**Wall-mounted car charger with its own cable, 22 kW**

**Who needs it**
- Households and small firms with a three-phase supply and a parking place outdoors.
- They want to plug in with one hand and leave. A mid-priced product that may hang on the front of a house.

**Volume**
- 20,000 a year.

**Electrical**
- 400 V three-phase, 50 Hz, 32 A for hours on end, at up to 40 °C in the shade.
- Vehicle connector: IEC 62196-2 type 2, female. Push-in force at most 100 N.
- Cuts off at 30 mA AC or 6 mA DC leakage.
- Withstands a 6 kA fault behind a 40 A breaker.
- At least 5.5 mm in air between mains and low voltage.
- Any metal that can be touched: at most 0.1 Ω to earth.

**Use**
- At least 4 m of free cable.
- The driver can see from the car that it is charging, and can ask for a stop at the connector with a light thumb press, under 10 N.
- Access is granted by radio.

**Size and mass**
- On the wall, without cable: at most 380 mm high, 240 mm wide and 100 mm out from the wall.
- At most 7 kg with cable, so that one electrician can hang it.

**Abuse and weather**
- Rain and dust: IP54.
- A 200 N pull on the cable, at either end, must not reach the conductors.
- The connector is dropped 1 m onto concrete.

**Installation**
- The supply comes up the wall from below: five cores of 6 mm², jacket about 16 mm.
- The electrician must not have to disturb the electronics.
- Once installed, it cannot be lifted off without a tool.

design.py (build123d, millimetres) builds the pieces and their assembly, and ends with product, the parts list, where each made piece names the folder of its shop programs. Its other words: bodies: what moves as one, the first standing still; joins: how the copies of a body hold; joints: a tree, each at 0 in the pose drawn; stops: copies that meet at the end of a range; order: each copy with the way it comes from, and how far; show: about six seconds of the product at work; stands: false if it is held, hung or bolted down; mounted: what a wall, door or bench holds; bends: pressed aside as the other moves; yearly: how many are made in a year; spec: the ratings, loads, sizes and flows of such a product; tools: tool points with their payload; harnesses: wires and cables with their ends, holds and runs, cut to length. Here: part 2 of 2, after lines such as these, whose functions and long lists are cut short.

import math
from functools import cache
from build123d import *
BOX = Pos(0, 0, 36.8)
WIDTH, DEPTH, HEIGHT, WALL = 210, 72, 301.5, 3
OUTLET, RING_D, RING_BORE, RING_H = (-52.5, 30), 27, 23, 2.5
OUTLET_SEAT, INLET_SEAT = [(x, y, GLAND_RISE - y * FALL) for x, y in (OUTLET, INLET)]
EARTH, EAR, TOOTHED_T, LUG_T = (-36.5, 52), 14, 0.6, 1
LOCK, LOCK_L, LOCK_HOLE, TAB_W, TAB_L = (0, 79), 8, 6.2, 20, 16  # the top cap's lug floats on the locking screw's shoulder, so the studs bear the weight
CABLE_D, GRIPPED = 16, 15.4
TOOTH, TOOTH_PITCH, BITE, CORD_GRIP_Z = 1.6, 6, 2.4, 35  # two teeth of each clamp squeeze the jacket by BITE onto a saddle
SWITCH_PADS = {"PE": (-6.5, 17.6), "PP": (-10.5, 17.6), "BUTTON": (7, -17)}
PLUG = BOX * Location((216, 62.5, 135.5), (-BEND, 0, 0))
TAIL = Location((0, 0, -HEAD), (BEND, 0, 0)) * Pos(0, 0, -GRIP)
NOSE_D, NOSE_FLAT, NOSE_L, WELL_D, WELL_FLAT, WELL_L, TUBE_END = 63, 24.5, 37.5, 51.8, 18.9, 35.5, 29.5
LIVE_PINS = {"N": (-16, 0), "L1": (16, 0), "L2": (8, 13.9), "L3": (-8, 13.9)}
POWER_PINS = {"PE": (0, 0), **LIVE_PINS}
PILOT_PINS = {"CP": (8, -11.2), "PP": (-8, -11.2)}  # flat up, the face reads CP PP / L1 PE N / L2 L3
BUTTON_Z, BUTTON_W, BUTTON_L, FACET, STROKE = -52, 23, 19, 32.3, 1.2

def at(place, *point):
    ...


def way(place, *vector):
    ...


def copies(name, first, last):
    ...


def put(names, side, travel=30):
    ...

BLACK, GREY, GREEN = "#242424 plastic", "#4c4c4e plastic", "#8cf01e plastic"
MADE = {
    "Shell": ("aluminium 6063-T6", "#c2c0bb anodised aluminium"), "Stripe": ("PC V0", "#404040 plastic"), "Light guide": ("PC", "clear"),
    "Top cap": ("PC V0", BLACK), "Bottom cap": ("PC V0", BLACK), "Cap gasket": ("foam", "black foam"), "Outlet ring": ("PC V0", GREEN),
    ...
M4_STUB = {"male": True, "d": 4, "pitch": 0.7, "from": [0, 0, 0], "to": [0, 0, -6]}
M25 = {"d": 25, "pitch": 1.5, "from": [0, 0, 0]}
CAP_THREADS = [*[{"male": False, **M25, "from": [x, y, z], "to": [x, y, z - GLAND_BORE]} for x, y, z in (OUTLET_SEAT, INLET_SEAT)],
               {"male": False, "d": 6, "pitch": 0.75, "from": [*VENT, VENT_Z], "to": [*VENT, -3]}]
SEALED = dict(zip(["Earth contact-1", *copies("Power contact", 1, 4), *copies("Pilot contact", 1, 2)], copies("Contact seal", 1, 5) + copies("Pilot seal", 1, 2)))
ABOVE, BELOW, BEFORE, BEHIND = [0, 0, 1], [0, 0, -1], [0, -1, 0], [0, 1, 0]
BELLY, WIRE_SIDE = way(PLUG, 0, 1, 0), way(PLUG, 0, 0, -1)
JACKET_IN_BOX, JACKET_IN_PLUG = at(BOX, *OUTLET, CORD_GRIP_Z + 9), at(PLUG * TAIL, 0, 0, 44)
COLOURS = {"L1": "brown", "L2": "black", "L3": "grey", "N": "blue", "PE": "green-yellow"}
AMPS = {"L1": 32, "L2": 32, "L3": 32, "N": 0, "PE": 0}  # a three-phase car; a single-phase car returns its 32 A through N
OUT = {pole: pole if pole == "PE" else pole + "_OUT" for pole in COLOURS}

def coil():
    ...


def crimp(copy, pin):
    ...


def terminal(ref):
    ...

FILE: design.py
harnesses = [
    {"name": "Charging cable", "after": "Boot-1",  # boot and retainer are threaded on and the cores crimped before the contacts go into the nose
     "ends": {"output": {**terminal("J2"), "after": "Power board-1"}, "earth": {**terminal("J6"), "after": "Power board-1"},
              "pilot": {"board": "Control board-1", "ref": "J2", "after": "Control board-1", "fitted_in_place": True},
              "box": {"by": "strip", "at": JACKET_IN_BOX, "along": ABOVE}, "plug": {"by": "strip", "at": JACKET_IN_PLUG, "along": ABOVE},
              "PE": crimp("Earth contact-1", POWER_PINS["PE"]),
              **{pole: crimp(f"Power contact-{k}", pin) for k, (pole, pin) in enumerate(LIVE_PINS.items(), 1)},
              **{pole: crimp(f"Pilot contact-{k}", pin) for k, (pole, pin) in enumerate(PILOT_PINS.items(), 1)},
              **{f"pad {net}": {"board": "Button board-1", "ref": f"J{k}", "out": BELLY} for k, net in enumerate(SWITCH_PADS, 1)}},
     "holds": {"gland": {"by": "Gland-1", "at": at(BOX * Pos(OUTLET_SEAT), 0, 0, 19), "along": BELOW, "after": "@connector"},  # tightened on the bare cap
               "grip": {"by": "Cord grip-1", "at": at(BOX, *OUTLET, CORD_GRIP_Z), "along": BELOW, "after": "Cord grip-1"},
               "clamp": {"by": "Cable clamp-1", "at": at(PLUG * TAIL, 0, 0, 13), "along": ABOVE, "after": "Cable clamp-1"}},
     "runs": [["output", 39, "box"], ["earth", 52, "box"], ["pilot", 44, "box"], ["box", 9, "grip", 14, "gland"], ["clamp", 31, "plug"],
              {"via": ["gland", 4795, *coil(), "clamp"], "dressed": True},
              *[["plug", length, end] for end, length in {"PE": 113, "N": 103, "L1": 103, "L2": 101, "L3": 101, "CP": 106, "pad BUTTON": 70}.items()],
              ["PE", 34, "pad PE"], ["PP", 25, "pad PP"]],
     "cables": [{"kind": "5x6 + 2x0.5 PUR charging cable", "d": CABLE_D, "from": "box", "to": "plug",
                 "cores": [*[[OUT[pole], pole, pole, colour, AMPS[pole]] for pole, colour in COLOURS.items()],
                           ["CP", "CP", "CP", "red 0.5 mm2", 0.02], ["BUTTON", "BUTTON", "BUTTON", "white 0.5 mm2", 0.01]]}],
     "wires": [*[[OUT[pole], *ends, f"6 mm2 {colour} flex", AMPS[pole]] for k, (pole, colour) in enumerate(COLOURS.items())
                 for ends in (("earth.1" if pole == "PE" else f"output.{4 - k}", f"box.{pole}"), (f"plug.{pole}", f"{pole}.1"))],
               ["CP", "pilot.1", "box.CP", "0.5 mm2 red", 0.02], ["CP", "plug.CP", "CP.1", "0.5 mm2 red", 0.02],
               ["BUTTON", "pilot.2", "box.BUTTON", "0.5 mm2 white", 0.01], ["BUTTON", "plug.BUTTON", "pad BUTTON.1", "0.5 mm2 white", 0.01],
               ["PE", "PE.1", "pad PE.1", "0.5 mm2 green-yellow"], ["PP", "PP.1", "pad PP.1", "0.5 mm2 orange", 0.01]]},
    {"name": "Ribbon", "after": "Control board-1",
     "ends": {"power": {"board": "Power board-1", "ref": "J4", "exit": ABOVE}, "control": {"board": "Control board-1", "ref": "J1", "exit": BELOW}},
     "runs": [["power", 29, "control"]], "cables": [{"kind": "ribbon 16-way", "from": "power", "to": "control", "amps": 0.5}]},
    {"name": "Earth lead", "after": "Toothed washer-1",
     "ends": {"board": terminal("J3"), "shell": {"on": "Earth screw-1", "by": "ring M5", "at": at(BOX, EARTH[0], DEPTH + TOOTHED_T, EARTH[1]), "out": [1, 0, 0], "row": BEHIND}},
     "runs": [["shell", 80, "board"]], "wires": [["PE", "shell.1", "board.1", "6 mm2 green-yellow flex"]]},
    {"name": "Supply", "after": "Earth screw-1",
     "ends": {"terminal": terminal("J1"), "earth": terminal("J5"), "jacket": {"by": "strip", "at": at(BOX * Pos(INLET_SEAT), 0, 0, 30), "along": ABOVE},
              "mains": {"by": "open", "at": at(BOX * Pos(INLET_SEAT), 0, 0, -13), "out": ABOVE}},
     "holds": {"gland": {"by": "Gland-2", "at": at(BOX * Pos(INLET_SEAT), 0, 0, 19), "along": ABOVE}},
     "runs": [["mains", 32, "gland", 11, "jacket"], ["jacket", 62, "terminal"], ["jacket", 74, "earth"]],
     "cables": [{"kind": "5x6 mains cable", "d": CABLE_D, "from": "mains", "to": "jacket", "cores": [[pole, pole, pole, colour, AMPS[pole]] for pole, colour in COLOURS.items()]}],
     "wires": [[pole, f"jacket.{pole}", "earth.1" if pole == "PE" else f"terminal.{k}", f"6 mm2 {colour} flex", AMPS[pole]] for k, (pole, colour) in enumerate(COLOURS.items(), 1)]}]

product = {
    "name": "Wall-mounted EV charger",
    "yearly": 20000,
    "pieces": {
        **{name: {"folder": name.lower().replace(" ", "_"), "material": material, "finish": finish} for name, (material, finish) in MADE.items()},
        "Cap screw": {"bought": "TAPPING 4.2x16", "material": "stainless steel 304", "finish": "blackened steel"},
        "Sealing washer": {"bought": "sealing washer DIN 7603 A 4 x 8 x 1", "material": "PA6", "finish": BLACK, "grams": 0.04},
        "Screw": {"bought": "TAPPING 2.9x9.5", "material": "stainless steel 304"},
        "Clamp screw": {"bought": "TAPPING 2.9x13", "material": "stainless steel 304"},
        "Board screw": {"bought": "TAPPING 2.9x6.5"},
        "Small screw": {"bought": "TAPPING 2.2x6.5"},
        "Cover screw": {"bought": "ISO7045 M4x12", "material": "stainless steel 304"},
        "Earth screw": {"bought": "ISO7045 M5x8", "material": "stainless steel 304"},
        "Strap screw": {"bought": "ISO7045 M4x6", "material": "stainless steel 304"},
        "Wall screw": {"bought": "TAPPING 4.8x38", "material": "stainless steel 304"},
        "Toothed washer": {"bought": "toothed lock washer DIN 6798 A 5.3", "material": "stainless steel 304", "grams": 0.3},
        "Shoulder screw": {"bought": "slotted shoulder screw DIN 923 M4 x 3", "material": "stainless steel 304", "grams": 2, "threads": [M4_STUB]},
        "Locking screw": {"bought": f"slotted shoulder screw DIN 923 M4 x {LOCK_L}", "material": "stainless steel 304", "grams": 3, "threads": [M4_STUB]},
        "Gland": {"bought": "cable gland M25 x 1.5 for 11 to 17 mm, IP68, with sealing lip", "material": "PA6 V0", "finish": BLACK, "grams": 16,
                  "threads": [{"male": True, **M25, "to": [0, 0, -8]}]},
        "Vent": {"bought": "membrane vent M6 x 0.75, IP67, with seal", "material": "stainless steel 316", "finish": "stainless steel", "grams": 3,
                 "threads": [{"male": True, "d": 6, "pitch": 0.75, "from": [0, 0, 0], "to": [0, 0, -7]}]},
        "Contact seal": {"bought": "ORING 8x1.5", "material": "silicone"},
        "Pilot seal": {"bought": "ORING 4.5x1.5", "material": "silicone"},
        "Nose seal": {"bought": "ORING 45x2", "material": "rubber EPDM"}},
    "bodies": {"station": [], "button": ["Button-1"]},
    "joins": [["Stripe-1", "Stripe tape-1", "glue"], ["Stripe tape-1", "Shell-1", "glue"],
              ["Cap gasket-1", "Bottom cap-1", "glue"], ["Cap gasket-2", "Top cap-1", "glue"],
              ["Light guide-1", "Shell-1", "glue"], ["Outlet ring-1", "Bottom cap-1", "glue"],
              ["Lower handle-1", "Upper handle-1", "glue"],  # sealant in the stepped seam and on the bosses
              ["Boot-1", "Upper handle-1", "glue"], ["Boot-1", "Lower handle-1", "glue"],
              *[[stud, "Shell-1", "glue"] for stud in [*copies("Shoulder screw", 1, 4), "Strap screw-1"]],  # thread lock, which also seals their holes
              *[[stud, "Wall plate-1", "rests"] for stud in copies("Shoulder screw", 1, 4)]],
    "joints": [{"name": "press", "type": "slide", "on": "station", "moves": "button", "at": at(PLUG, 0, -FACET, BUTTON_Z), "axis": BELLY, "range": [0, STROKE]}],
    "stops": [{"joint": "press", "at": 0, "between": ["Button-1", "Upper handle-1"]}, {"joint": "press", "at": STROKE, "between": ["Button-1", "Button seal-1"]}],
    "bends": [["Button seal-1", "Button-1"]],
    "harnesses": harnesses,
    "order": [
        *[{"group": contact, "steps": [{"put": [contact]}, put(seal, WIRE_SIDE)]} for contact, seal in SEALED.items()],
        {"group": "insert", "steps": [
            {"put": ["Nose-1"]}, *[put(f"@{contact}", WIRE_SIDE, 45) for contact in SEALED], put("Nose seal-1", WIRE_SIDE),
            put("Retainer-1", WIRE_SIDE), put(copies("Screw", 3, 4), WIRE_SIDE)]},
        {"group": "connector", "steps": [
            {"put": ["Upper handle-1"]}, put("Button-1", BELLY, 50), put("Button seal-1", BELLY, 50), put("Button board-1", BELLY, 50),
            put(copies("Small screw", 1, 2), BELLY, 50), put("@insert", BELLY, 50), put("Boot-1", BELLY, 50), put("Cable clamp-1", BELLY, 50),
            put(copies("Clamp screw", 1, 2), BELLY), put("Lower handle-1", BELLY, 60), put(copies("Screw", 5, 8), BELLY, 50)]},
        {"group": "housing", "steps": [{"put": ["Shell-1"]}, put("Stripe tape-1", BEFORE), put("Stripe-1", BEFORE), {"put": ["Light guide-1"], "path": [[0, 15, 0], [0, 0, -70]]}]},
        {"put": ["Bottom cap-1"]}, put("Outlet ring-1", BELOW), put("Vent-1", BELOW), put("Cap gasket-1", ABOVE, 50), put(copies("Gland", 1, 2), ABOVE), put("@connector", [1, 0, 0], 50),
        put("Carrier-1", ABOVE), put(copies("Screw", 1, 2), ABOVE), put("Power board-1", BEHIND, 70), put(copies("Board screw", 1, 5), BEHIND, 50),
        put("Control board-1", BEFORE), put(copies("Board screw", 6, 10), BEFORE), put("Cord grip-1", BEHIND), put(copies("Clamp screw", 3, 4), BEHIND),
        put("@housing", ABOVE, 330), put(copies("Sealing washer", 1, 6), BELOW), put(copies("Cap screw", 1, 6), BELOW),
        {"group": "roof", "steps": [{"put": ["Top cap-1"]}, put("Cap gasket-2", BELOW, 50)]},
        put("@roof", ABOVE), put(copies("Sealing washer", 7, 12), ABOVE), put(copies("Cap screw", 7, 12), ABOVE),
        put("Toothed washer-1", BEHIND), put("Earth screw-1", BEHIND), put("Earth strap-1", BEHIND), put("Strap screw-1", BEHIND),
        put(copies("Shoulder screw", 1, 4), BEHIND),
        {"group": "cover", "steps": [{"put": ["Terminal cover-1"]}, put("Cover gasket-1", BEFORE)]},
        put("@cover", BEHIND), put(copies("Sealing washer", 13, 20), BEHIND), put(copies("Cover screw", 1, 8), BEHIND),
        {"group": "mount", "steps": [{"put": ["Wall plate-1"]}, put(copies("Wall screw", 1, 4), BEFORE, 50)]},
        {"put": ["@mount"], "path": [[0, 0, -12], [0, 30, 0]]}, put("Locking screw-1", ABOVE)],  # the plate is on the wall, and the housing is lowered onto it
    "show": [{"light": True, "seconds": 2.5}, {"move": {"press": STROKE}, "seconds": 1}, {"light": False, "seconds": 1}, {"move": {"press": 0}, "seconds": 1}],
    "spec": {"volts": 400, "amps": 32, "hz": 50, "ka": 6, "bil_kv": 4, "watts_lost": 25, "cooling": "AN", "ip": "IP54", "grams": 5500,  # with the cable
             "swap": {"pull": ABOVE, "grip": "Shell-1", "release": "Locking screw-1", "live": False, "tools": True},
             "loads": [{"on": copy, "newtons": 200, "way": BELOW} for copy in ("Gland-1", "Cord grip-1")],
             "mates": [["Nose-1", "type 2 female", at(PLUG, 0, 0, TUBE_END), way(PLUG, 0, 0, 1)], ["Gland-2", "gland M25"],
                       ["Gland-1", "gland M25"]]},
    "stands": False,
    "mounted": ["Wall plate-1", *copies("Wall screw", 1, 4)],
}
product["pieces"]["Bottom cap"]["threads"] = CAP_THREADS
